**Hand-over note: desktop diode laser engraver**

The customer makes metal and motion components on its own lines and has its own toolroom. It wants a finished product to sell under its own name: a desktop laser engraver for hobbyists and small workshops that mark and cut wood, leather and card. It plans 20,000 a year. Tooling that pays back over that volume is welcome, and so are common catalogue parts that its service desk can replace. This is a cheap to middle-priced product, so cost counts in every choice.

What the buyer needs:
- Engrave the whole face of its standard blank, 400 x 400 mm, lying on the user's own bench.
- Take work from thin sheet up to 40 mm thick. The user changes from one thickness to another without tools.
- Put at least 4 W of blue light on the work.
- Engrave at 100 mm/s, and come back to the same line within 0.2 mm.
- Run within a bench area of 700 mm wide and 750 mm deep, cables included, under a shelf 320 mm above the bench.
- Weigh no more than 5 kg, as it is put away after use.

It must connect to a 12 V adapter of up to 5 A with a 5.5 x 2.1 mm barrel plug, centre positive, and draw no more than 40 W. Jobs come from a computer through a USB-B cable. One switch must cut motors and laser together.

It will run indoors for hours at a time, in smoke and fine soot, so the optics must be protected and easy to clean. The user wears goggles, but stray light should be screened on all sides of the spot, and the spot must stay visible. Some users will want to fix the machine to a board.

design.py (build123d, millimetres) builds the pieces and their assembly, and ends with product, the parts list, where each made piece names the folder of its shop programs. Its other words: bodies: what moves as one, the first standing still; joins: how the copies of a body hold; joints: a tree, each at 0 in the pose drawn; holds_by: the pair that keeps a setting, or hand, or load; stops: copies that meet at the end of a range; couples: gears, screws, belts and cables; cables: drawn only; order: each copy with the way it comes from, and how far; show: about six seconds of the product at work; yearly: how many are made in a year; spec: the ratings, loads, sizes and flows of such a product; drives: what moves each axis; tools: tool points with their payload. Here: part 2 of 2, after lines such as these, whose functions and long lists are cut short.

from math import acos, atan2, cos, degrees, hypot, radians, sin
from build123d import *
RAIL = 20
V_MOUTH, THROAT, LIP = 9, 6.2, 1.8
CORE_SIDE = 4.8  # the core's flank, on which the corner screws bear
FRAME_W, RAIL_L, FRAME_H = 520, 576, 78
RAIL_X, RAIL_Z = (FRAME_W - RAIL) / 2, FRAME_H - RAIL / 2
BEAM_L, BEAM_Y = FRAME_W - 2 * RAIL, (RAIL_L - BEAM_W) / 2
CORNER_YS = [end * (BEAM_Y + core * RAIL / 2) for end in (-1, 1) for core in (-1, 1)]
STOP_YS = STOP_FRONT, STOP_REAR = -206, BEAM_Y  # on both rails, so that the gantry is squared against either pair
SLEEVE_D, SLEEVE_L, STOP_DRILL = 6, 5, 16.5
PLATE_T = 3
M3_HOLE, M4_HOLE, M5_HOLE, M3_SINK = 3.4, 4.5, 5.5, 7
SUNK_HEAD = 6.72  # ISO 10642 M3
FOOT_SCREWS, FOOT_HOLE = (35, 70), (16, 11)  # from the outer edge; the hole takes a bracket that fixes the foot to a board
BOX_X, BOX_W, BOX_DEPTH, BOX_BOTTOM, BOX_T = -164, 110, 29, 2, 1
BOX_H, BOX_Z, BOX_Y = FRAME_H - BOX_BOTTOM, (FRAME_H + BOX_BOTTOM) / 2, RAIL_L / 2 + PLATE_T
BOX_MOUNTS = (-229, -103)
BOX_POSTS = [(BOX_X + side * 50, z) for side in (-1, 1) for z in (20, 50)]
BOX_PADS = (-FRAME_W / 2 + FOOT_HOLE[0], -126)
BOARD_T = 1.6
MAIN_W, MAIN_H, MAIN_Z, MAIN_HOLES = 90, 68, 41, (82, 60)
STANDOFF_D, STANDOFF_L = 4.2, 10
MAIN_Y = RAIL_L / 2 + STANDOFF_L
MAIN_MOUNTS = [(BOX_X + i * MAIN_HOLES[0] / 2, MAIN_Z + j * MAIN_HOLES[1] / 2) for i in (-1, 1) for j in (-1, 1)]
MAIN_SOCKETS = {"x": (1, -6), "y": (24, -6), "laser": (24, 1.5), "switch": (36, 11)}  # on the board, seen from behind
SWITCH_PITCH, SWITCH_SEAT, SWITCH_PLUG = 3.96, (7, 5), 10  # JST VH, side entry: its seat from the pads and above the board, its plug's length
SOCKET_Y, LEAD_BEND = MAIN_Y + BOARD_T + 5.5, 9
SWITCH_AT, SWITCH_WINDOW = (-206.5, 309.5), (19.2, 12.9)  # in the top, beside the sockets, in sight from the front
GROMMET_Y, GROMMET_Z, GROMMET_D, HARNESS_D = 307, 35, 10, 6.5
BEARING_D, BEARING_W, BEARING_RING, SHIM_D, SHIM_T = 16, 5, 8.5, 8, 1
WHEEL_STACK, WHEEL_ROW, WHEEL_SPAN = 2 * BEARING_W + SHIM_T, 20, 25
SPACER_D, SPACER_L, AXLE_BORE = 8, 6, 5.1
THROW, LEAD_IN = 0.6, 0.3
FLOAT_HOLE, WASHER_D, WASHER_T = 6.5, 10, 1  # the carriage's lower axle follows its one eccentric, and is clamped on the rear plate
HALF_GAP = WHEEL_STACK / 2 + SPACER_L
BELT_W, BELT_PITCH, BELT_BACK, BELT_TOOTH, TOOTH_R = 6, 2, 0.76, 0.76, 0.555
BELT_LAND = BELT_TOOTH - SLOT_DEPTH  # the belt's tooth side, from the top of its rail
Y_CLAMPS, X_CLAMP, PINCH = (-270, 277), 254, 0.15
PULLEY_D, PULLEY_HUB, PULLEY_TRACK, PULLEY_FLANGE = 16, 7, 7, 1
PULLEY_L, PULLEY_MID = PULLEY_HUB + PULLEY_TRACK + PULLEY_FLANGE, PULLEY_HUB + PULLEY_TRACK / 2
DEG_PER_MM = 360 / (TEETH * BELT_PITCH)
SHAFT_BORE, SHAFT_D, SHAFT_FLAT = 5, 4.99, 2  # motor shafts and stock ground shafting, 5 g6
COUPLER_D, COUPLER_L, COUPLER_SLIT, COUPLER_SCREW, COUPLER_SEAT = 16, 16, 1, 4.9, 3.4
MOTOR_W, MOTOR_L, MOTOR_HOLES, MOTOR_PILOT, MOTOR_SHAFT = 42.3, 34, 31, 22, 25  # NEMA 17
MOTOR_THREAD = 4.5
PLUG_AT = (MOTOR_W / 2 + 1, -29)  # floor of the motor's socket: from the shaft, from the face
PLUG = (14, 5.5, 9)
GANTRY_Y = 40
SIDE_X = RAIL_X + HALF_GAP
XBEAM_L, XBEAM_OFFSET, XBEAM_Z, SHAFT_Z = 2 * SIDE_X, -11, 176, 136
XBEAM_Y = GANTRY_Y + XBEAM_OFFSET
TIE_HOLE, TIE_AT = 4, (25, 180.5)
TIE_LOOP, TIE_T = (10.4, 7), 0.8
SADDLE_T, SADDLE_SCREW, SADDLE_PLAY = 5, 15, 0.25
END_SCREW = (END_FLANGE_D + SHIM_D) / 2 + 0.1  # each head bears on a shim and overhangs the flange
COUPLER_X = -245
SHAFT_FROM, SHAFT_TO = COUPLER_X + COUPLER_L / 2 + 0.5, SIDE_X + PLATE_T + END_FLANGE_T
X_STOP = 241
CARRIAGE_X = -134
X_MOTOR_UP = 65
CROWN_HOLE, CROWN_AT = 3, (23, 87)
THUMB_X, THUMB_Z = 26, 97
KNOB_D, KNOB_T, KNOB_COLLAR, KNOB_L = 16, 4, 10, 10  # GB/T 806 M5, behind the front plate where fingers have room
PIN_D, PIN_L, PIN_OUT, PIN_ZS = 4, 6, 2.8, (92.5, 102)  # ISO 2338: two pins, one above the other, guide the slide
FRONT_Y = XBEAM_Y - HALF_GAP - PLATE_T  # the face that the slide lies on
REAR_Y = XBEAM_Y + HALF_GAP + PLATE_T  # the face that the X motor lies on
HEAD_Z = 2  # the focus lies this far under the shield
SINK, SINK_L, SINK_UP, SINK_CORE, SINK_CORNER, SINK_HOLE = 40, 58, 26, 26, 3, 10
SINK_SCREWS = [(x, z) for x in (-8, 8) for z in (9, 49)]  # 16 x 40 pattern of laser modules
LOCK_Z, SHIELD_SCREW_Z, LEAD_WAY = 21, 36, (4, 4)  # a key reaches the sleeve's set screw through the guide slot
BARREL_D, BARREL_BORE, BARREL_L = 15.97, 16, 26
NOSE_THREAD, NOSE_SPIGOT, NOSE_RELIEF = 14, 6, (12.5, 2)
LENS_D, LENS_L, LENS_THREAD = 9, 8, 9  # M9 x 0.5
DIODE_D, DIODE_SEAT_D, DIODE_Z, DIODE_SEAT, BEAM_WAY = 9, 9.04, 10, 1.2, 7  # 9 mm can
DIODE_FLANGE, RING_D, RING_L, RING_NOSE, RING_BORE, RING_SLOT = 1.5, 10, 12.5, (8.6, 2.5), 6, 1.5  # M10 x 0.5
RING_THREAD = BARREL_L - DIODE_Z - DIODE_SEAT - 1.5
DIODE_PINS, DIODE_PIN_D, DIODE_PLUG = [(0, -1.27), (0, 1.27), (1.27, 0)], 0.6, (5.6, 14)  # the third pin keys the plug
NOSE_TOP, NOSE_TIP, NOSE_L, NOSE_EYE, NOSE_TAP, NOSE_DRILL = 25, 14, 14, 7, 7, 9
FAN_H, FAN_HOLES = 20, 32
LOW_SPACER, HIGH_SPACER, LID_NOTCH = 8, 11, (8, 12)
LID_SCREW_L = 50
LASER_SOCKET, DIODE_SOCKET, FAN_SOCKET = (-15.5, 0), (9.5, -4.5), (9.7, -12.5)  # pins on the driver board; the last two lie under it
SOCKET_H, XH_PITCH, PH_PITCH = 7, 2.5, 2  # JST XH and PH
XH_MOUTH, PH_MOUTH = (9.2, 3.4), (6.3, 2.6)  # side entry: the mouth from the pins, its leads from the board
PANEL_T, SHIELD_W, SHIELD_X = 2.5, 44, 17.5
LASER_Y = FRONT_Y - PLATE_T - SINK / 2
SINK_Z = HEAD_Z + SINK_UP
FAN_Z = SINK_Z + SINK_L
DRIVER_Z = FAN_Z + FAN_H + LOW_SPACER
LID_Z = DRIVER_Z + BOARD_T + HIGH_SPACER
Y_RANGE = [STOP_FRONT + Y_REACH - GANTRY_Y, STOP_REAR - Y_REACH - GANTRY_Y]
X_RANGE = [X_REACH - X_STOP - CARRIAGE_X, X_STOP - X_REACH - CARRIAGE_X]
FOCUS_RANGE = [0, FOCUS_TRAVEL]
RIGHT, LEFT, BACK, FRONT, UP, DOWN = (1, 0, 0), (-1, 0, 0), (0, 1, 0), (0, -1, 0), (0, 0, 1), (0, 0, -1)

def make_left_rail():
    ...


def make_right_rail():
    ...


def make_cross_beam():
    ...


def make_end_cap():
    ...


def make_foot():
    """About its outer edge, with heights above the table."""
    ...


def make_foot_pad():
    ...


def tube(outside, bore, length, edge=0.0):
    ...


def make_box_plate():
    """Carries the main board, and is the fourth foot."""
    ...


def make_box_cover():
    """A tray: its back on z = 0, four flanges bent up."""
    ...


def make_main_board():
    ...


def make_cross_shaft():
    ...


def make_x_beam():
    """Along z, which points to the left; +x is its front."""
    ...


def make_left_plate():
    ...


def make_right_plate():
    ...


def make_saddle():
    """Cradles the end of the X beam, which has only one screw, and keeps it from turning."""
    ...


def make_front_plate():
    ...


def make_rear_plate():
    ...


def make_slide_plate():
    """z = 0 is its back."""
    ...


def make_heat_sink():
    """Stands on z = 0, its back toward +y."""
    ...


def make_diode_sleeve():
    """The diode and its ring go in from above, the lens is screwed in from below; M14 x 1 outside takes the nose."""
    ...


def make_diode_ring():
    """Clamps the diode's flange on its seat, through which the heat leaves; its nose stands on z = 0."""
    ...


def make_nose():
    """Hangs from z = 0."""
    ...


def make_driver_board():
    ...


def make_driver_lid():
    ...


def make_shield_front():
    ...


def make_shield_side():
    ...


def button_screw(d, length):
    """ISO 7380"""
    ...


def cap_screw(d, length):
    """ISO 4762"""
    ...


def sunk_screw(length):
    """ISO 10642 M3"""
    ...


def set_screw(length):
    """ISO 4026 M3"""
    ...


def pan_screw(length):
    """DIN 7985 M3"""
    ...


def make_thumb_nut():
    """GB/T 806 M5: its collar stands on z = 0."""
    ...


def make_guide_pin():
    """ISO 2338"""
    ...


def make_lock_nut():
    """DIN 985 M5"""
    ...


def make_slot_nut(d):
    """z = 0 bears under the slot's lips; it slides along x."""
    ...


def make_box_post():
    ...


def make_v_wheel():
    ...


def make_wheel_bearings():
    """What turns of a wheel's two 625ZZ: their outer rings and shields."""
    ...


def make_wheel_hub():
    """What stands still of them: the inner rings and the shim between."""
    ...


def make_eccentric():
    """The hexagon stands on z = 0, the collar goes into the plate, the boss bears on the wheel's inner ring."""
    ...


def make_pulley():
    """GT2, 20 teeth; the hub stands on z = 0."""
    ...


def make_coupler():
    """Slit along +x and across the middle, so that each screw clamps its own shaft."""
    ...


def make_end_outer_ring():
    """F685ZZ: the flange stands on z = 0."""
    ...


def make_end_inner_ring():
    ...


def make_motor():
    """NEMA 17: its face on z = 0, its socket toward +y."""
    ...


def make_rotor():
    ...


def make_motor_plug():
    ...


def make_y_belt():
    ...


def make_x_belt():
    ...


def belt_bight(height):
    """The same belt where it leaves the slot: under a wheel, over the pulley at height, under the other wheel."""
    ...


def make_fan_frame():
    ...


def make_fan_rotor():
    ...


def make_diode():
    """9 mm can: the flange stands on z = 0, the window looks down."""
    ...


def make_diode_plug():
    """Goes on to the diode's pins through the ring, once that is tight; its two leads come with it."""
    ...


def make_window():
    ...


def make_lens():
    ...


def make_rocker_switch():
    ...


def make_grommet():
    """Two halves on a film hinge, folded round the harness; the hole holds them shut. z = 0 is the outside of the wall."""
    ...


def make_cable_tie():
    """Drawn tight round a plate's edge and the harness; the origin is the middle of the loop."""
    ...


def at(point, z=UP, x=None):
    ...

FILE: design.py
def times(way, k):
    return tuple(k * v for v in way)


SIDES = (-1, 1)
WHEEL_SPOTS = [(-WHEEL_SPAN, WHEEL_ROW), (WHEEL_SPAN, WHEEL_ROW), (THROW, -WHEEL_ROW)]
# Wheels 1 to 3 left, 4 to 6 right, 7 to 9 on the carriage; each third one is the lower. z points to the axle's head.
WHEELS = [at((side * RAIL_X, GANTRY_Y + u, RAIL_Z + v), (side, 0, 0), BACK) for side in SIDES for u, v in WHEEL_SPOTS]
WHEELS += [at((CARRIAGE_X + u, XBEAM_Y, XBEAM_Z + v), FRONT, RIGHT) for u, v in WHEEL_SPOTS]
FACING = WHEELS + [wheel * Rot(X=180) for wheel in WHEELS[6:]]  # each side of a wheel that has a plate
UPPER, LOWER, FLOATING = [place for k, place in enumerate(FACING) if k % 3 < 2], WHEELS[2::3], FACING[-1]
Y_MOTOR = at((-SIDE_X - PLATE_T, GANTRY_Y, SHAFT_Z), RIGHT, BACK)
X_MOTOR = at((CARRIAGE_X, REAR_Y, XBEAM_Z + X_MOTOR_UP), FRONT, RIGHT)
MOTORS = [Y_MOTOR, X_MOTOR]
PULLEYS = [at((-RAIL_X - PULLEY_MID, GANTRY_Y, SHAFT_Z), RIGHT, BACK), at((RAIL_X - PULLEY_MID, GANTRY_Y, SHAFT_Z), RIGHT, BACK),
           at((CARRIAGE_X, XBEAM_Y + PULLEY_MID, XBEAM_Z + X_MOTOR_UP), FRONT, RIGHT)]
COUPLER = at((COUPLER_X, GANTRY_Y, SHAFT_Z), RIGHT, FRONT) * Rot(Z=180) * Rot(Z=45)
CORNERS = [(-1, -1), (1, -1), (1, 1)]  # of the three feet, whose toes point outward
MOUNTS = [(side * (FRAME_W / 2 - x), end) for side, end in CORNERS for x in FOOT_SCREWS] + [(x, 1) for x in BOX_MOUNTS]
CLAMPS = [at((side * RAIL_X, y, FRAME_H), UP, BACK) for side in SIDES for y in Y_CLAMPS]
CLAMPS += [at((side * X_CLAMP, XBEAM_Y, XBEAM_Z + RAIL / 2), UP, RIGHT) for side in SIDES]
CLAMP_HEAD = BELT_LAND + BELT_BACK - PINCH + 6
STOPS = [at((side * FRAME_W / 2, y, RAIL_Z), (side, 0, 0)) for side in (1, -1) for y in STOP_YS]
LASER = Pos(CARRIAGE_X, LASER_Y)
POSTS = [LASER * Pos(i * FAN_HOLES / 2, j * FAN_HOLES / 2) for i in SIDES for j in SIDES]
GANTRY_TIE = (-SIDE_X - TIE_LOOP[0] / 2 + 0.2, GANTRY_Y + TIE_AT[0], TIE_AT[1] + 1.6 + TIE_LOOP[1] / 2)
CARRIAGE_TIE = (CARRIAGE_X + CROWN_AT[0] + 1 + TIE_LOOP[1] / 2, REAR_Y - PLATE_T + TIE_LOOP[0] / 2 - 0.2, XBEAM_Z + CROWN_AT[1])

if __name__ == "__main__":
    beam, foot, pad, cap, saddle = make_cross_beam(), make_foot(), make_foot_pad(), make_end_cap(), make_saddle()
    wheel, bearings, hub, eccentric, pulley = make_v_wheel(), make_wheel_bearings(), make_wheel_hub(), make_eccentric(), make_pulley()
    spacer, shim = tube(SPACER_D, AXLE_BORE, SPACER_L, 0.2), tube(SHIM_D, 5, SHIM_T)
    motor, rotor, plug, tie = make_motor(), make_rotor(), make_motor_plug(), make_cable_tie()
    y_belt, y_bight = make_y_belt(), belt_bight(SHAFT_Z - FRAME_H)
    slot_nut, x_belt_nut, x_belt_screw = make_slot_nut(5), make_slot_nut(4), button_screw(4, 6)
    lock_nut, thumb_nut, guide_pin = make_lock_nut(), make_thumb_nut(), make_guide_pin()
    sleeve, standoff, post, shield_side = tube(SLEEVE_D, 3.2, SLEEVE_L), tube(STANDOFF_D, 3, STANDOFF_L), make_box_post(), make_shield_side()
    low_spacer, high_spacer = tube(5, 3.2, LOW_SPACER), tube(5, 3.2, HIGH_SPACER)
    m5 = {length: button_screw(5, length) for length in (8, 10, 16, 25, 35)}
    m3 = {length: button_screw(3, length) for length in (6, 8, 16)}
    corner_screw, belt_screw, stop_cap, clamp_screw = cap_screw(5, 25), cap_screw(5, 6), cap_screw(3, 8), cap_screw(2.5, 8)
    grub, sink_screw, lid_screw = set_screw(5), sunk_screw(8), pan_screw(LID_SCREW_L)
    assembly = Compound(children=[
        at((-RAIL_X, 0, RAIL_Z), FRONT, RIGHT) * make_left_rail(),  # Left rail-1
        at((RAIL_X, 0, RAIL_Z), FRONT, RIGHT) * make_right_rail(),  # Right rail-1
        at((0, -BEAM_Y, RAIL_Z), RIGHT, FRONT) * beam,  # Cross beam-1
        at((0, BEAM_Y, RAIL_Z), RIGHT, BACK) * beam,  # Cross beam-2
        *[at((side * (RAIL_X + CORE_SIDE), y, RAIL_Z), (side, 0, 0)) * corner_screw for side in SIDES for y in CORNER_YS],  # Corner screw
        *[at((side * RAIL_X, end * RAIL_L / 2, RAIL_Z), (0, end, 0), (-end, 0, 0)) * cap for side in SIDES for end in SIDES],  # End cap
        *[at((side * FRAME_W / 2, end * (RAIL_L + PLATE_T) / 2, 0), (0, -side, 0), (side, 0, 0)) * foot for side, end in CORNERS],  # Foot
        *[Pos(side * (FRAME_W / 2 - FOOT_HOLE[0]), end * (RAIL_L + PLATE_T) / 2) * pad for side, end in CORNERS],  # Foot pad
        *[Pos(x, BOX_Y - PLATE_T / 2) * pad for x in BOX_PADS],  # Foot pad
        *[at((x, end * BOX_Y, RAIL_Z), (0, end, 0)) * m5[8] for x, end in MOUNTS],  # Foot screw
        *[at((x, end * (RAIL_L / 2 - LIP), RAIL_Z), (0, end, 0), RIGHT) * slot_nut for x, end in MOUNTS],  # Slot nut
        *[place * Pos(Z=-LIP) * slot_nut for place in CLAMPS[:4]],  # Slot nut
        *[place * Pos(Z=-LIP) * x_belt_nut for place in CLAMPS[4:]],  # X belt nut
        *[place * Pos(Z=CLAMP_HEAD) * belt_screw for place in CLAMPS[:4]],  # Y belt screw
        *[place * Pos(Z=CLAMP_HEAD) * x_belt_screw for place in CLAMPS[4:]],  # X belt screw
        *[at((side * RAIL_X, 0, FRAME_H), RIGHT, BACK) * y_belt for side in SIDES],  # Y belt
        *[place * sleeve for place in STOPS],  # Stop sleeve
        *[place * Pos(Z=SLEEVE_L) * m3[16] for place in STOPS],  # Y stop screw
        at((0, BOX_Y, 0), FRONT, RIGHT) * make_box_plate(),  # Box plate-1
        at((BOX_X, BOX_Y + BOX_DEPTH, BOX_Z), FRONT, RIGHT) * make_box_cover(),  # Box cover-1
        at((BOX_X, MAIN_Y, MAIN_Z), BACK, LEFT) * make_main_board(),  # Main board-1
        *[at((x, RAIL_L / 2, z), BACK) * standoff for x, z in MAIN_MOUNTS],  # Board standoff
        *[at((x, MAIN_Y + BOARD_T, z), BACK) * m3[6] for x, z in MAIN_MOUNTS],  # Board screw
        *[at((x, BOX_Y, z), BACK, RIGHT) * post for x, z in BOX_POSTS],  # Box post
        *[at((x, RAIL_L / 2, z), FRONT) * m3[8] for x, z in BOX_POSTS],  # Box screw
        *[at((x, BOX_Y + BOX_DEPTH, z), BACK) * m3[8] for x, z in BOX_POSTS],  # Box screw
        at((*SWITCH_AT, FRAME_H), UP, RIGHT) * make_rocker_switch(),  # Rocker switch-1
        at((BOX_X - BOX_W / 2, GROMMET_Y, GROMMET_Z), LEFT, BACK) * make_grommet(),  # Cord grip-1
        at((0, XBEAM_Y, XBEAM_Z), LEFT, FRONT) * make_x_beam(),  # X beam-1
        at((-SIDE_X - PLATE_T, GANTRY_Y, 0), RIGHT, BACK) * make_left_plate(),  # Left plate-1
        at((SIDE_X, GANTRY_Y, 0), RIGHT, BACK) * make_right_plate(),  # Right plate-1
        *[at((side * SIDE_X, XBEAM_Y, XBEAM_Z), (-side, 0, 0), (0, -side, 0)) * saddle for side in SIDES],  # Saddle
        *[at((side * (SIDE_X + PLATE_T), XBEAM_Y + k * SADDLE_SCREW, XBEAM_Z), (side, 0, 0)) * m5[8] for side in SIDES for k in SIDES],  # Saddle screw
        *[at((side * (SIDE_X + PLATE_T), XBEAM_Y, XBEAM_Z), (side, 0, 0)) * m5[16] for side in SIDES],  # Beam screw
        *[at((side * X_STOP, XBEAM_Y - RAIL / 2, XBEAM_Z), FRONT) * stop_cap for side in SIDES],  # X stop screw
        at((0, XBEAM_Y, XBEAM_Z + RAIL / 2), FRONT, RIGHT) * make_x_belt(),  # X belt-1
        *[at((side * RAIL_X, GANTRY_Y, FRAME_H), RIGHT, BACK) * y_bight for side in SIDES],  # Y belt bight
        at((CARRIAGE_X, XBEAM_Y, XBEAM_Z + RAIL / 2), FRONT, RIGHT) * belt_bight(X_MOTOR_UP - RAIL / 2),  # X belt bight-1
        *[place * motor for place in MOTORS],  # Motor
        *[place * rotor for place in MOTORS],  # Rotor
        *[place * Pos(0, *PLUG_AT) * Rot(X=-90) * plug for place in MOTORS],  # Motor plug
        *[place * Pos(i * MOTOR_HOLES / 2, j * MOTOR_HOLES / 2, PLATE_T) * m3[6] for place in MOTORS for i in SIDES for j in SIDES],  # Motor screw
        *[place * pulley for place in PULLEYS],  # Pulley
        *[place * Pos(Z=PULLEY_HUB / 2) * Rot(Z=turn) * Rot(Y=90) * Pos(Z=r + 5) * grub for place in PULLEYS for turn, r in ((0, SHAFT_FLAT), (90, SHAFT_D / 2))],  # Set screw
        COUPLER * make_coupler(),  # Coupler-1
        *[COUPLER * Pos(COUPLER_SCREW, COUPLER_SEAT, k * COUPLER_L / 4) * Rot(X=-90) * clamp_screw for k in (1, 3)],  # Coupler screw
        at((SHAFT_FROM, GANTRY_Y, SHAFT_Z), RIGHT, BACK) * make_cross_shaft(),  # Cross shaft-1
        at((SIDE_X + PLATE_T, GANTRY_Y, SHAFT_Z), RIGHT) * make_end_outer_ring(),  # Shaft bearing outer-1
        at((SHAFT_TO, GANTRY_Y, SHAFT_Z), LEFT) * make_end_inner_ring(),  # Shaft bearing inner-1
        *[at((SHAFT_TO, GANTRY_Y + k * END_SCREW, SHAFT_Z), RIGHT) * m5[10] for k in SIDES],  # Bearing screw
        *[place * wheel for place in WHEELS],  # V wheel
        *[place * bearings for place in WHEELS],  # Wheel bearing outer
        *[place * Pos(Z=-WHEEL_STACK / 2) * hub for place in WHEELS],  # Wheel bearing inner
        *[at((SIDE_X + PLATE_T, GANTRY_Y + k * END_SCREW, SHAFT_Z), RIGHT) * shim for k in SIDES],  # Shim
        FLOATING * Pos(Z=WHEEL_STACK / 2) * shim,  # Shim-3
        FLOATING * Pos(Z=WHEEL_STACK / 2 + SHIM_T) * tube(WASHER_D, AXLE_BORE, SPACER_L - SHIM_T, 0.2),  # Wide spacer-1
        FLOATING * Pos(Z=HALF_GAP + PLATE_T) * tube(WASHER_D, 5.3, WASHER_T),  # Axle washer-1
        *[place * Pos(Z=WHEEL_STACK / 2) * spacer for place in UPPER],  # Wheel spacer
        *[place * Pos(-THROW, 0, HALF_GAP) * Rot(X=180) * eccentric for place in LOWER],  # Eccentric
        *[place * Pos(Z=HALF_GAP + PLATE_T) * m5[25] for place in WHEELS[:6]],  # Y axle
        *[place * Pos(Z=HALF_GAP + PLATE_T) * m5[35] for place in WHEELS[6:]],  # X axle
        *[place * Rot(X=180) * Pos(Z=WHEEL_STACK / 2) * lock_nut for place in WHEELS[:6]],  # Lock nut
        *[place * Rot(X=180) * Pos(Z=HALF_GAP + PLATE_T) * lock_nut for place in WHEELS[6:8]],  # Lock nut
        FLOATING * Pos(Z=HALF_GAP + PLATE_T + WASHER_T) * lock_nut,  # Lock nut-9
        *[at((SIDE_X, GANTRY_Y + k * END_SCREW, SHAFT_Z), LEFT, UP) * lock_nut for k in SIDES],  # Lock nut
        at((CARRIAGE_X, FRONT_Y + PLATE_T, XBEAM_Z), FRONT, RIGHT) * make_front_plate(),  # Front plate-1
        at((CARRIAGE_X, REAR_Y, XBEAM_Z), FRONT, RIGHT) * make_rear_plate(),  # Rear plate-1
        *[at((CARRIAGE_X, FRONT_Y - PIN_OUT, z), BACK) * guide_pin for z in PIN_ZS],  # Guide pin
        *[at((CARRIAGE_X + side * THUMB_X, FRONT_Y - PLATE_T, THUMB_Z), FRONT) * m5[16] for side in SIDES],  # Focus screw
        *[at((CARRIAGE_X + side * THUMB_X, FRONT_Y + PLATE_T, THUMB_Z), BACK) * thumb_nut for side in SIDES],  # Thumb nut
        at(GANTRY_TIE, BACK, LEFT) * tie,  # Cable tie-1
        at(CARRIAGE_TIE, DOWN, BACK) * tie,  # Cable tie-2
        at((CARRIAGE_X, FRONT_Y, HEAD_Z), FRONT, RIGHT) * make_slide_plate(),  # Slide plate-1
        LASER * Pos(Z=SINK_Z) * make_heat_sink(),  # Heat sink-1
        *[at((CARRIAGE_X + x, FRONT_Y - (M3_SINK - SUNK_HEAD) / 2, SINK_Z + z), BACK) * sink_screw for x, z in SINK_SCREWS],  # Sink screw
        LASER * Pos(Z=SINK_Z) * make_diode_sleeve(),  # Diode sleeve-1
        LASER * at((0, BARREL_D / 2 + 10, SINK_Z + LOCK_Z), BACK) * set_screw(10),  # Sleeve screw-1
        LASER * Pos(Z=SINK_Z + DIODE_Z) * make_diode(),  # Laser diode-1
        LASER * Pos(Z=SINK_Z + DIODE_Z + DIODE_FLANGE) * make_diode_ring(),  # Diode ring-1
        LASER * Pos(Z=SINK_Z + DIODE_Z + DIODE_FLANGE) * make_diode_plug(),  # Diode plug-1
        LASER * Pos(Z=SINK_Z - NOSE_SPIGOT) * make_lens(),  # Lens-1
        LASER * Pos(Z=SINK_Z - NOSE_DRILL) * make_window(),  # Window-1
        LASER * Pos(Z=SINK_Z) * make_nose(),  # Nose-1
        LASER * Pos(Z=FAN_Z) * make_fan_frame(),  # Fan-1
        LASER * Pos(Z=FAN_Z) * make_fan_rotor(),  # Fan rotor-1
        *[place * Pos(Z=FAN_Z + FAN_H) * low_spacer for place in POSTS],  # Low spacer
        LASER * Pos(Z=DRIVER_Z) * make_driver_board(),  # Driver board-1
        *[place * Pos(Z=DRIVER_Z + BOARD_T) * high_spacer for place in POSTS],  # High spacer
        LASER * Pos(Z=LID_Z) * make_driver_lid(),  # Driver lid-1
        *[place * Pos(Z=LID_Z + PANEL_T) * lid_screw for place in POSTS],  # Lid screw
        *[LASER * at((side * SHIELD_X, 0, HEAD_Z), RIGHT, BACK) * shield_side for side in SIDES],  # Shield side
        LASER * at((0, -SINK / 2, HEAD_Z), FRONT, RIGHT) * make_shield_front(),  # Shield front-1
        LASER * at((0, -SINK / 2 - PANEL_T, SINK_Z + SHIELD_SCREW_Z), FRONT) * button_screw(4, 16),  # Shield screw-1
    ])


# ======== the product
LILAC, BLACK, BRIGHT = "#a99bb9 anodised aluminium", "blackened steel", "aluminium"
EXTRUDED, SHEET, MACHINED = "aluminium 6063-T6", "aluminium 5052-H32", "aluminium 6061-T6"
MOTOR = "NEMA 17 stepper motor 42 x 34, 1.8 deg, 1 A, 0.28 N m"
FAN = "fan 40 x 40 x 20, 12 V 1.5 W"
WHEEL = "V wheel 23.9 x 10.2 for V-slot, acetal, with two 625ZZ bearings and their shim fitted"
END_BEARING = "flanged ball bearing F685ZZ 5 x 11 x 5"
Y_BELT, X_BELT = "GT2 timing belt 6 x 700, open", "GT2 timing belt 6 x 670, open"


def copies(name, *numbers):
    return [f"{name}-{n}" for n in numbers]


def first(name, count):
    return copies(name, *range(1, count + 1))


def made(name, material, finish, **more):
    return {name: {"folder": name.lower().replace(" ", "_"), "material": material, "finish": finish, **more}}


def bought(name, what, finish=BLACK, **more):
    return {name: {"bought": what, "finish": finish, **more}}


def thread(d, pitch, start, end, male=False):
    return {"male": male, "d": d, "pitch": pitch, "from": list(start), "to": list(end)}


def put(names, way=None, travel=40, **more):
    step = {"put": [names] if isinstance(names, str) else names, **more}
    return {**step, "from": list(way), "travel": travel} if way else step


def group(name, steps, way=None, travel=40):
    return [{"group": name, "steps": steps}, put("@" + name, way, travel)]


def way_of(place):
    return tuple(round(v, 4) for v in place.z_axis.direction)


def wheel_step(n):
    """Wheel n comes with its bearings, and is slid on to its axle."""
    return put([f"{name}-{n}" for name in ("V wheel", "Wheel bearing outer", "Wheel bearing inner")], times(way_of(WHEELS[n - 1]), -1))


def spacer_step(row, way):
    """The two spacers and the eccentric of one plate."""
    return put(copies("Wheel spacer", 2 * row - 1, 2 * row) + [f"Eccentric-{row}"], way)


def foot_steps(n, plate, out):
    """A foot's nuts are started on its screws in the open; then it is slid into the beam's slot from the end."""
    return [put(plate), put(copies("Foot screw", 2 * n - 1, 2 * n), out, 12), put(copies("Slot nut", 2 * n - 1, 2 * n), times(out, -1), 8)]


def pulley_steps(n, way):
    """A pulley is set with a gauge: 2 from the motor's pilot, or 7 from the right plate."""
    screws = [(2 * n - 1, Rot(Y=90)), (2 * n, Rot(X=-90))]
    return [put(f"Pulley-{n}", way), *[put(f"Set screw-{k}", way_of(PULLEYS[n - 1] * turn), 8) for k, turn in screws]]


def motor_steps(n):
    way = way_of(MOTORS[n - 1])
    return [put([f"Motor-{n}", f"Rotor-{n}"], times(way, -1)), put(copies("Motor screw", *range(4 * n - 3, 4 * n + 1)), way, 12)]


def side_steps(n, plate):
    """A gantry plate with its saddle and wheels."""
    out = (SIDES[n - 1], 0, 0)
    inward, axles = times(out, -1), range(3 * n - 2, 3 * n + 1)
    return [put(plate), put(f"Saddle-{n}", inward, 10), put(copies("Saddle screw", 2 * n - 1, 2 * n), out, 10), put(copies("Y axle", *axles), out),
            spacer_step(n, inward), *[wheel_step(k) for k in axles], put(copies("Lock nut", *axles), inward, 10)]


carriage_steps = [
    put("Front plate-1"), put(first("Guide pin", 2), FRONT, 8), put(first("X axle", 3), FRONT), spacer_step(3, BACK),
    *[wheel_step(k) for k in (7, 8, 9)], put("Shim-3", BACK), put(copies("Wheel spacer", 7, 8) + ["Wide spacer-1"], BACK),
    *group("X drive", [put("Rear plate-1"), *motor_steps(2), *pulley_steps(3, FRONT)], BACK),
    put("Axle washer-1", BACK, 10), put(copies("Lock nut", 7, 8, 9), BACK, 10)]
bearing_steps = [
    put(["Shaft bearing outer-1", "Shaft bearing inner-1"], RIGHT, 10), put(first("Shim", 2), RIGHT, 10),
    put(first("Bearing screw", 2), RIGHT, 15), put(copies("Lock nut", 10, 11), LEFT, 10)]
gantry_steps = [
    put("X beam-1"), *group("carriage", carriage_steps, LEFT, 180), put(["X belt-1", "X belt bight-1"], in_place="threaded"),
    put("X belt nut-1", LEFT, 15), put("X belt nut-2", RIGHT, 50), put(first("X belt screw", 2), UP, 10), put(first("X stop screw", 2), FRONT, 12),
    *group("left side", [*side_steps(1, "Left plate-1"), *motor_steps(1), *pulley_steps(1, RIGHT), put("Coupler-1", RIGHT)], LEFT),
    put("Beam screw-1", LEFT, 20), put("Cross shaft-1", RIGHT, 20), put(first("Coupler screw", 2), way_of(COUPLER * Rot(X=-90)), 12),
    *pulley_steps(2, RIGHT), *group("right side", side_steps(2, "Right plate-1") + bearing_steps, RIGHT), put("Beam screw-2", RIGHT, 20)]
box_steps = [  # the leads are plugged in before the cover goes on, and the cord grip is folded round the harness last
    *foot_steps(4, "Box plate-1", BACK), put(first("Board standoff", 4), FRONT, 12), put(first("Box post", 4), BACK), put(first("Box screw", 4), FRONT, 12),
    put("Main board-1", BACK), put(first("Board screw", 4), BACK, 10),
    *group("cover", [put("Box cover-1"), put("Rocker switch-1", UP, 20)], BACK),
    put(copies("Box screw", 5, 6, 7, 8), BACK, 12), put("Cord grip-1", LEFT, 10)]
core_steps = [put("Diode sleeve-1"), put("Laser diode-1", UP, 25), put("Diode ring-1", UP, 20), put("Diode plug-1", UP, 20), put("Lens-1", DOWN, 12)]
stack_steps = [  # built lid down: the four screws are the pilots for all that follows
    put("Driver lid-1"), put(first("Lid screw", 4), UP, 55), put(first("High spacer", 4), DOWN, 55), put("Driver board-1", DOWN, 45),
    put(first("Low spacer", 4), DOWN, 40), put(["Fan-1", "Fan rotor-1"], DOWN, 35)]
head_steps = [
    put("Heat sink-1"), *group("laser core", core_steps, DOWN), put("Sleeve screw-1", BACK, 15),
    *group("nose", [put("Nose-1"), put("Window-1", UP, 12)], DOWN, 15), *group("fan stack", stack_steps, UP, 15),
    put("Slide plate-1", BACK), put(first("Sink screw", 4), BACK, 12)]
front_steps = [
    put("Cross beam-1"), *group("left foot", foot_steps(1, "Foot-1", FRONT), LEFT, 70), *group("right foot", foot_steps(2, "Foot-2", FRONT), RIGHT, 70)]

order = [
    put("Cross beam-2"), *group("rear foot", foot_steps(3, "Foot-3", BACK), RIGHT, 70), *group("control box", box_steps, LEFT, 160),
    put("Left rail-1", LEFT), put(copies("Corner screw", 3, 4), LEFT), put("Right rail-1", RIGHT), put(copies("Corner screw", 7, 8), RIGHT),
    *group("gantry", gantry_steps, FRONT, 380), *group("front beam", front_steps, FRONT, 50),
    put(copies("Corner screw", 1, 2), LEFT), put(copies("Corner screw", 5, 6), RIGHT), put(first("Foot pad", 5), DOWN, 10),
    put(["Y belt-1", "Y belt bight-1"], in_place="threaded"), put(["Y belt-2", "Y belt bight-2"], in_place="threaded"),
    put(copies("Slot nut", 9, 11), FRONT), put(copies("Slot nut", 10, 12), BACK), put(first("Y belt screw", 4), UP, 10),
    put(copies("End cap", 1, 3), FRONT, 10), put(copies("End cap", 2, 4), BACK, 10),
    put(first("Stop sleeve", 2), RIGHT, 10), put(first("Y stop screw", 2), RIGHT, 20),
    put(copies("Stop sleeve", 3, 4), LEFT, 10), put(copies("Y stop screw", 3, 4), LEFT, 20),
    *group("laser", head_steps, FRONT), put(first("Focus screw", 2), FRONT, 20), put(first("Thumb nut", 2), BACK, 12),
    put(first("Shield side", 2), FRONT, 50), put("Shield front-1", FRONT), put("Shield screw-1", FRONT, 20),
    put(first("Motor plug", 2), UP, 10), put(first("Cable tie", 2), in_place="tied")]

bodies = {
    "frame": ["Left rail-1"],
    "gantry": ["X beam-1", "Left plate-1", "Right plate-1", "Motor-1", "Motor plug-1", "Shaft bearing outer-1", "X belt-1", "Cable tie-1",
               *first("Saddle", 2), *first("Saddle screw", 4), *first("Beam screw", 2), *first("X stop screw", 2), *first("X belt screw", 2),
               *first("X belt nut", 2), *first("Y belt bight", 2), *first("Motor screw", 4), *first("Bearing screw", 2), *first("Y axle", 6),
               *first("Lock nut", 6), *first("Wheel bearing inner", 6), *first("Shim", 2), *first("Wheel spacer", 4),
               *first("Eccentric", 2), *copies("Lock nut", 10, 11)],
    "carriage": ["Front plate-1", "Rear plate-1", "Motor-2", "Motor plug-2", "X belt bight-1", "Cable tie-2", *copies("Motor screw", 5, 6, 7, 8),
                 *first("X axle", 3), *copies("Lock nut", 7, 8, 9), *copies("Wheel bearing inner", 7, 8, 9), "Shim-3", "Wide spacer-1", "Axle washer-1",
                 *copies("Wheel spacer", 5, 6, 7, 8), "Eccentric-3", *first("Guide pin", 2), *first("Focus screw", 2), *first("Thumb nut", 2)],
    "head": ["Slide plate-1", "Heat sink-1", "Diode sleeve-1", "Sleeve screw-1", "Laser diode-1", "Lens-1", "Nose-1", "Fan-1", "Driver board-1",
             "Diode ring-1", "Driver lid-1", "Shield front-1", "Shield screw-1", *first("Sink screw", 4), *first("Low spacer", 4), *first("High spacer", 4),
             *first("Lid screw", 4), *first("Shield side", 2), "Diode plug-1", "Window-1"],
    "y rotor": ["Rotor-1", "Coupler-1", "Cross shaft-1", "Shaft bearing inner-1", *first("Pulley", 2), *first("Set screw", 4), *first("Coupler screw", 2)],
    "x rotor": ["Rotor-2", "Pulley-3", *copies("Set screw", 5, 6)],
    "fan rotor": ["Fan rotor-1"],
    **{f"wheel {n}": [f"V wheel-{n}", f"Wheel bearing outer-{n}"] for n in range(1, 10)},
}


def hinge(name, on, place):
    return {"name": name, "type": "hinge", "on": on, "moves": name, "at": list(place.position), "axis": list(way_of(place))}


def lead(d, finish, *points):
    return {"d": d, "finish": finish, "through": [[body, list(point), list(way)] for body, point, way in points]}


def on_head(x, y, z):
    return CARRIAGE_X + x, LASER_Y + y, z


def on_main(socket, height=SOCKET_H):
    x, y = MAIN_SOCKETS[socket]
    return BOX_X - x, MAIN_Y + BOARD_T + height, MAIN_Z + y


def beside(point, x=0, y=0, z=0):
    return point[0] + x, point[1] + y, point[2] + z


def out_of(socket):
    """A lead rises from its socket on the main board and bends toward the cord grip."""
    return [("frame", beside(on_main(socket), LEAD_BEND * (cos(turn) - 1), LEAD_BEND * sin(turn)), (-sin(turn), cos(turn), 0))
            for turn in map(radians, (0, 45, 90))]


FOCUS = on_head(0, 0, 0)
WIRE, RED = "black rubber", "red plastic"
GRIP = (BOX_X - BOX_W / 2 + 5, GROMMET_Y, GROMMET_Z)  # the inner end of the cord grip
Y_PLUG, X_PLUG = (tuple((place * Pos(0, PLUG_AT[0] + PLUG[2], PLUG_AT[1])).position) for place in MOTORS)
GANTRY_HOLD, CARRIAGE_HOLD = beside(GANTRY_TIE, x=-1.6), beside(CARRIAGE_TIE, y=1.6)
SWITCH_TAGS, SWITCH_LEADS = (*SWITCH_AT, FRAME_H - 17), beside(on_main("switch", SWITCH_SEAT[1]), x=SWITCH_SEAT[0] + SWITCH_PLUG)
DRIVER_TOP = DRIVER_Z + BOARD_T
DIODE_LEADS = on_head(DIODE_SOCKET[0] + XH_MOUTH[0], DIODE_SOCKET[1], DRIVER_Z - XH_MOUTH[1])
FAN_LEADS = on_head(FAN_SOCKET[0], FAN_SOCKET[1] - PH_MOUTH[0], DRIVER_Z - PH_MOUTH[1])

product = {
    "name": "Desktop diode laser engraver",
    "yearly": 20000,
    "pieces": {
        **made("Left rail", EXTRUDED, LILAC), **made("Right rail", EXTRUDED, LILAC), **made("Cross beam", EXTRUDED, LILAC),
        **made("X beam", EXTRUDED, LILAC), **made("Heat sink", EXTRUDED, BRIGHT),
        **made("Foot", SHEET, LILAC), **made("Box plate", SHEET, LILAC), **made("Box cover", SHEET, LILAC), **made("Saddle", MACHINED, LILAC),
        **made("Left plate", SHEET, LILAC), **made("Right plate", SHEET, LILAC), **made("Front plate", SHEET, LILAC),
        **made("Rear plate", SHEET, LILAC), **made("Slide plate", SHEET, LILAC),
        **made("End cap", "TPE", "#a59bb0 plastic"), **made("Foot pad", "rubber EPDM", "black rubber"),
        **made("Cross shaft", "hardened shaft steel", "chrome"),
        **made("Diode sleeve", "brass C360", "brass", threads=[thread(NOSE_THREAD, 1, (0, 0, -NOSE_SPIGOT), (0, 0, -NOSE_RELIEF[1]), True),
                                                               thread(RING_D, 0.5, (0, 0, BARREL_L), (0, 0, BARREL_L - RING_THREAD))]),
        **made("Diode ring", "brass C360", "brass", threads=[thread(RING_D, 0.5, (0, 0, RING_NOSE[1]), (0, 0, RING_L), True)]),
        **made("Nose", MACHINED, "black anodised aluminium", threads=[thread(NOSE_THREAD, 1, (0, 0, 0), (0, 0, -NOSE_TAP))]),
        **made("Shield front", "acrylic", "#9c1018 clear"), **made("Shield side", "acrylic", "#9c1018 clear"), **made("Driver lid", "acrylic", "clear"),
        **made("Main board", "FR4", "green"), **made("Driver board", "FR4", "green"),
        **bought("Corner screw", "ISO4762 M5x25"), **bought("Foot screw", "ISO7380 M5x8"), **bought("Y belt screw", "ISO4762 M5x6"),
        **bought("X belt screw", "ISO7380 M4x6"), **bought("Y stop screw", "ISO7380 M3x16"), **bought("X stop screw", "ISO4762 M3x8"),
        **bought("Board screw", "ISO7380 M3x6"), **bought("Box screw", "ISO7380 M3x8"), **bought("Saddle screw", "ISO7380 M5x8"),
        **bought("Beam screw", "ISO7380 M5x16"), **bought("Motor screw", "ISO7380 M3x6"), **bought("Set screw", "ISO4026 M3x5"),
        **bought("Coupler screw", "ISO4762 M2.5x8"), **bought("Bearing screw", "ISO7380 M5x10"), **bought("Y axle", "ISO7380 M5x25"),
        **bought("X axle", "ISO7380 M5x35"), **bought("Sink screw", "ISO10642 M3x8"), **bought("Sleeve screw", "ISO4026 M3x10"),
        **bought("Shield screw", "ISO7380 M4x16"),
        **bought("Lid screw", "DIN 7985 M3 x 50 pan head screw, cross recess", "stainless steel", material="stainless steel 304", grams=2.5,
                 threads=[thread(3, 0.5, (0, 0, 0), (0, 0, -LID_SCREW_L), True)]),
        **bought("Board standoff", "STANDOFF M3x10", "zinc steel"), **bought("Rocker switch", "SWITCH rocker", "black plastic"),
        **bought("Focus screw", "ISO7380 M5x16"), **bought("Guide pin", "ISO2338 4x6", "stainless steel"), **bought("Axle washer", "ISO7089 M5"),
        **bought("V wheel", WHEEL, "black plastic", material="acetal (POM)", grams=3),
        **bought("Wheel bearing outer", WHEEL, "steel", material="steel", grams=7), **bought("Wheel bearing inner", WHEEL, "steel", material="steel", grams=2.8),
        **bought("Wheel spacer", "aluminium spacer 5.1 x 8 x 6", "black anodised aluminium", material=MACHINED, grams=0.5),
        **bought("Wide spacer", "aluminium spacer 5.1 x 10 x 5", "black anodised aluminium", material=MACHINED, grams=0.8),
        **bought("Eccentric", "eccentric spacer for V wheels, 6 high, 10 across flats", "nickel", material="steel", grams=3),
        **bought("Pulley", "GT2 timing pulley, 20 teeth, 5 bore, for a 6 mm belt", BRIGHT, material=MACHINED, grams=5.5, threads=[
            thread(3, 0.5, *[(x * d / 2, y * d / 2, PULLEY_HUB / 2) for d in (PULLEY_D, SHAFT_BORE)]) for x, y in ((1, 0), (0, 1))]),
        **bought("Coupler", "rigid clamp coupler 5 x 5, 16 x 16", BRIGHT, material=MACHINED, grams=6.5, threads=[
            thread(2.5, 0.45, *[(COUPLER_SCREW, y, k * COUPLER_L / 4) for y in (-COUPLER_SLIT / 2, -6)]) for k in (1, 3)]),
        **bought("Shaft bearing outer", END_BEARING, "steel", material="steel", grams=1.6),
        **bought("Shaft bearing inner", END_BEARING, "steel", material="steel", grams=0.7),
        **bought("Shim", "shim washer 5 x 8 x 1", "steel", material="steel", grams=0.24),
        **bought("Lock nut", "DIN 985 M5 nylon-insert nut", material="steel", grams=1.2, threads=[thread(5, 0.8, (0, 0, 0), (0, 0, 5))]),
        **bought("Slot nut", "T-slot nut M5, slot 6", "zinc steel", material="steel", grams=1.3, threads=[thread(5, 0.8, (0, 0, 0.8), (0, 0, -2.4))]),
        **bought("X belt nut", "T-slot nut M4, slot 6", "zinc steel", material="steel", grams=1.4, threads=[thread(4, 0.7, (0, 0, 0.8), (0, 0, -2.4))]),
        **bought("Thumb nut", "GB/T 806 M5 knurled nut with collar", "nickel", material="steel", grams=8, threads=[thread(5, 0.8, (0, 0, 0), (0, 0, KNOB_L))]),
        **bought("Box post", "hexagon standoff M3 x 28, tapped through", "brass", material="brass", grams=3.5,
                 threads=[thread(3, 0.5, (0, 0, 0), (0, 0, BOX_DEPTH - BOX_T))]),
        **bought("Stop sleeve", "nylon spacer 3.2 x 6 x 5", "black plastic", material="PA6", grams=0.1),
        **bought("Low spacer", "nylon spacer 3.2 x 5 x 8", "black plastic", material="PA6", grams=0.1),
        **bought("High spacer", "nylon spacer 3.2 x 5 x 11", "black plastic", material="PA6", grams=0.2),
        **bought("Cord grip", "split strain relief bushing for a 6.5 mm cable", "black plastic", material="PA6", grams=0.5),
        **bought("Cable tie", "cable tie 2 x 80", "black plastic", material="PA6", grams=0.2, flexible=True),
        **bought("Motor plug", "JST PH 6-pin keyed plug", "white plastic", material="PA6", grams=0.6),
        **bought("Motor", MOTOR, "black paint", material="steel", grams=180, threads=[
            thread(3, 0.5, (i * MOTOR_HOLES / 2, j * MOTOR_HOLES / 2, 0), (i * MOTOR_HOLES / 2, j * MOTOR_HOLES / 2, -MOTOR_THREAD))
            for i in SIDES for j in SIDES]),
        **bought("Rotor", MOTOR, "steel", material="steel", grams=45),
        **bought("Y belt", Y_BELT, "black rubber", material="rubber CR", grams=5), **bought("Y belt bight", Y_BELT, "black rubber", material="rubber CR", grams=1.3),
        **bought("X belt", X_BELT, "black rubber", material="rubber CR", grams=5), **bought("X belt bight", X_BELT, "black rubber", material="rubber CR", grams=1.3),
        **bought("Fan", FAN, "black plastic", material="PBT-GF30", grams=18), **bought("Fan rotor", FAN, "black plastic", material="PBT-GF30", grams=9),
        **bought("Laser diode", "laser diode 445 nm 5.5 W, 9 mm can, 4.6 V 3 A", "gold", material="copper", grams=1.5),
        **bought("Diode plug", "push-on plug for a 9 mm laser diode, with leads and a JST XH plug", "white plastic", material="PBT-GF30", grams=0.5),
        **bought("Window", "protective window 12.7 x 1, coated for 445 nm", "clear", material="glass", grams=0.3),
        **bought("Lens", "focusing lens, f = 6.5, in an M9 x 0.5 barrel", "black anodised aluminium", material="glass", grams=1,
                 threads=[thread(LENS_D, 0.5, (0, 0, 0), (0, 0, LENS_L), True)]),
    },
    "bodies": bodies,
    # Set screws, diode ring and lens go in with thread locker; the sleeve and the diode's flange with heat paste.
    # The nose goes on dry, so that it comes off with its window for cleaning.
    "joins": [
        *[[f"End cap-{n}", rail, "press"] for n, rail in zip((1, 2, 3, 4), 2 * ["Left rail-1"] + 2 * ["Right rail-1"])],
        *[[f"Foot pad-{n}", plate, "glue"] for n, plate in enumerate(first("Foot", 3) + 2 * ["Box plate-1"], 1)],
        # The standoffs are self-clinching: the plate flows into their knurl and undercut
        *[[name, "Box plate-1", "press"] for name in first("Board standoff", 4)],
        *[[name, "Front plate-1", "press"] for name in first("Guide pin", 2)],
        ["Window-1", "Nose-1", "glue"], ["Diode plug-1", "Laser diode-1", "press"],  # its spring contacts grip the pins
        *[[f"Motor plug-{n}", f"Motor-{n}", "press"] for n in (1, 2)],  # pushed in by hand and kept by its friction lock
        ["Rocker switch-1", "Box cover-1", "snap"], ["Cord grip-1", "Box cover-1", "snap"],
        ["Coupler-1", "Rotor-1", "clamp"], ["Coupler-1", "Cross shaft-1", "clamp"],
        ["Cable tie-1", "Left plate-1", "tie"], ["Cable tie-2", "Rear plate-1", "tie"],  # each through a hole and round the harness
    ],
    "joints": [
        {"name": "y", "type": "slide", "on": "frame", "moves": "gantry", "at": [0, GANTRY_Y, RAIL_Z], "axis": BACK, "range": Y_RANGE},
        {"name": "x", "type": "slide", "on": "gantry", "moves": "carriage", "at": [CARRIAGE_X, XBEAM_Y, XBEAM_Z], "axis": RIGHT, "range": X_RANGE},
        {"name": "focus", "type": "slide", "on": "carriage", "moves": "head", "at": [CARRIAGE_X, FRONT_Y, THUMB_Z], "axis": UP, "range": FOCUS_RANGE,
         "holds_by": ["Focus screw-1", "Slide plate-1"]},  # both screws clamp it, each drawn by its thumb nut
        hinge("y rotor", "gantry", Y_MOTOR), hinge("x rotor", "carriage", X_MOTOR), hinge("fan rotor", "head", LASER * Pos(Z=FAN_Z)),
        *[hinge(f"wheel {n}", "gantry" if n < 7 else "carriage", place) for n, place in enumerate(WHEELS, 1)],
    ],
    "stops": [
        *[{"joint": "y", "at": end, "between": [plate, f"Stop sleeve-{n}"]}
          for n, (plate, end) in enumerate([(plate, end) for plate in ("Right plate-1", "Left plate-1") for end in Y_RANGE], 1)],
        {"joint": "x", "at": X_RANGE[0], "between": ["Front plate-1", "X stop screw-1"]},
        {"joint": "x", "at": X_RANGE[1], "between": ["Front plate-1", "X stop screw-2"]},
        {"joint": "focus", "at": FOCUS_RANGE[0], "between": ["Slide plate-1", "Guide pin-2"]},
        {"joint": "focus", "at": FOCUS_RANGE[1], "between": ["Slide plate-1", "Guide pin-1"]},
    ],
    "couples": [
        # The rotors do the driving: each pulls its slide along an open belt that is clamped at both ends
        {"follows": "y rotor", "drive": "y", "ratio": DEG_PER_MM, "between": ["Pulley-1", "Y belt bight-1"]},
        {"follows": "x rotor", "drive": "x", "ratio": DEG_PER_MM, "between": ["Pulley-3", "X belt bight-1"]},
        # The wheels only roll on their rails and drive nothing.
        *[{"follows": f"wheel {n}", "drive": axis, "between": [f"V wheel-{n}", rail], "friction": True}
          for n, (axis, rail) in enumerate(3 * [("y", "Left rail-1")] + 3 * [("y", "Right rail-1")] + 3 * [("x", "X beam-1")], 1)],
    ],
    # 0.28 N m holding and 0.19 N m running, on a pulley of 6.37 mm pitch radius. The fan is no axis: it runs while the power is on.
    "drives": [{"joint": "y", "by": ["Motor-1", "Rotor-1"], "rated": 30, "peak": 44, "speed": 100, "brake": False},
               {"joint": "x", "by": ["Motor-2", "Rotor-2"], "rated": 30, "peak": 44, "speed": 100, "brake": False}],
    "tools": [{"on": "Nose-1", "at": list(FOCUS), "payload_kg": 0}],  # it carries nothing but its own laser
    # 12 V, 5 A: adapter, barrel socket J1, Q1 against a reversed plug, socket J7, two AWG 20 leads to the rocker switch on top of the box.
    # The switch is the stop: it cuts both drivers and the laser. Behind it are two branches, each with a fuse that the adapter can open.
    # 12 V, 1.5 A, fuse F1 2 A: X motor, 1 A a phase, by driver A1, socket J4 and four AWG 26 cores. Y motor likewise, by A2 and J5.
    # 5 V, 0.1 A, from that branch: regulator U3, for the controller U1, the USB bridge U2 and the drivers' logic.
    # 12 V, 1.5 A, fuse F2 2 A, and PWM: socket J6, three AWG 22 cores, socket J1 of the driver board.
    # 4.6 V, 2.9 A: constant current from that board's J2 to the diode's plug, by two AWG 22 leads. Fan, 12 V, 0.13 A: two leads from its J3.
    # The harness is 660 long from box to gantry and 640 from gantry to carriage; the far ends of the travels take 570 and 560.
    # There are no encoders, brakes or limit switches.
    "cables": [
        lead(2.6, WIRE, *out_of("x"), ("frame", beside(on_main("y"), -6, LEAD_BEND, -3.5), LEFT), ("frame", beside(GRIP, 0, 1.2, -1), LEFT)),
        lead(2.6, WIRE, *out_of("y"), ("frame", beside(GRIP, 0, -1.5, -0.6), LEFT)),
        lead(2.8, WIRE, *out_of("laser"), ("frame", beside(GRIP, 0, 0.3, 1.6), LEFT)),
        *[lead(1.6, RED, *[("frame", beside(SWITCH_LEADS, x, 0, k * SWITCH_PITCH / 2), RIGHT) for x in (-SWITCH_PLUG, 0)],
               ("frame", beside(SWITCH_LEADS, 14, 6, k * SWITCH_PITCH / 2), BACK),
               ("frame", beside(SWITCH_LEADS, 0, 12, k * SWITCH_PITCH / 2 - 2), LEFT), ("frame", beside(SWITCH_TAGS, 8 + k * 3.5, 5, k * 2 - 13), (-1, -0.4, 0.2)),
               ("frame", beside(SWITCH_TAGS, k * 3.5), UP)) for k in SIDES],
        lead(HARNESS_D, WIRE, ("frame", GRIP, LEFT), ("frame", beside(GRIP, -16), LEFT), ("frame", (-262, 307, 26), (-1, -0.1, -0.5)),
             ("frame", (-286, 278, 8), (0, -1, -0.3)), ("frame", (-262, 215, 4), (0.4, -1, 0)), ("frame", (-238, 140, 4), FRONT),
             ("gantry", (-264, 50, 4), (-0.2, -1, 0)), ("gantry", (-267, -16, 4), FRONT), ("gantry", (-267, -37, 13), (0, -1, 1)),
             ("gantry", (-267, -45, 33), UP), ("gantry", (-269, -35, 54), (-0.2, 1, 0.9)), ("gantry", (-280, 2, 92), (-0.15, 0.5, 1)),
             ("gantry", (-281, 14, 158), (0, 0.4, 1)), ("gantry", beside(GANTRY_HOLD, y=-10), BACK), ("gantry", GANTRY_HOLD, BACK)),
        lead(2.5, WIRE, ("gantry", beside(GANTRY_HOLD, -4, -12), (-1, -0.6, 0)), ("gantry", Y_PLUG, DOWN)),
        lead(6, WIRE, ("gantry", GANTRY_HOLD, BACK), ("gantry", (-246, 126, 154), (0.55, 0.55, -0.65)), ("gantry", (-200, 114, 106), (0.5, -0.7, -0.5)),
             ("carriage", (-120, 48, 84), (1, -0.1, 0)), ("carriage", (-36, 96, 87), (0.15, 1, 0.15)), ("carriage", (-68, 158, 140), (-0.55, -0.1, 0.85)),
             ("carriage", (-100, 92, 206), (-0.15, -0.85, 0.55)), ("carriage", beside(CARRIAGE_HOLD, z=-12), UP), ("carriage", CARRIAGE_HOLD, UP)),
        lead(2.5, WIRE, ("carriage", CARRIAGE_HOLD, UP), ("carriage", beside(X_PLUG, 11, -11, 13), (-1, 1, 0)), ("carriage", X_PLUG, DOWN)),
        lead(4, WIRE, ("carriage", beside(CARRIAGE_HOLD, z=2), (-1, 0.3, 0.2)), ("carriage", (CARRIAGE_X, 51, 266), LEFT),
             ("carriage", (CARRIAGE_X - 34, 48, 261), (-1, -0.4, -0.5)), ("carriage", (CARRIAGE_X - 51, 15, 219), (0, -0.5, -1)),
             ("head", on_head(-22, 2, 155), (0.5, -0.1, -1)), ("head", on_head(*LASER_SOCKET, LID_Z + 4), DOWN),
             ("head", on_head(*LASER_SOCKET, DRIVER_TOP + SOCKET_H), DOWN)),
        *[lead(1.3, colour, ("head", on_head(0, k * 1.27, SINK_Z + DIODE_Z + DIODE_FLANGE + DIODE_PLUG[1]), UP), ("head", on_head(0, k, FAN_Z - 7), UP),
               ("head", on_head(5, k, FAN_Z - 2), RIGHT), ("head", on_head(18, k, FAN_Z - 2), RIGHT), ("head", on_head(23.5, k, FAN_Z + 3.5), UP),
               ("head", beside(DIODE_LEADS, 7, k * XH_PITCH / 2, -6), UP), ("head", beside(DIODE_LEADS, 1, k * XH_PITCH / 2), LEFT),
               ("head", beside(DIODE_LEADS, 0, k * XH_PITCH / 2), LEFT)) for k, colour in ((1, WIRE), (-1, RED))],
        *[lead(1, colour, ("head", on_head(FAN_SOCKET[0] + k * PH_PITCH / 2, -SINK / 2, FAN_Z + FAN_H - 3), FRONT),
               ("head", beside(FAN_LEADS, k * PH_PITCH / 2, -5, -3.7), UP), ("head", beside(FAN_LEADS, k * PH_PITCH / 2), BACK)) for k, colour in ((1, RED), (-1, WIRE))],
    ],
    "order": order,
    "show": [
        {"move": {"focus": 25}, "seconds": 0.5}, {"move": {"x": -30, "y": -160}, "seconds": 1.2}, {"move": {"focus": 0}, "seconds": 0.5},
        {"light": True, "seconds": 0.2}, {"move": {"x": 300, "fan rotor": 1800}, "seconds": 1.5, "steady": True},
        {"move": {"y": 130, "fan rotor": 3600}, "seconds": 1.4, "steady": True}, {"move": {"x": 0, "y": 0, "fan rotor": 5400}, "seconds": 1.5, "steady": True},
    ],
    "spec": {"size": [570, 610, 270], "grams": 3600, "volts": 12, "watts": 40},  # the mass is an estimate: 3.2 to 4.2 kg without the adapter
}
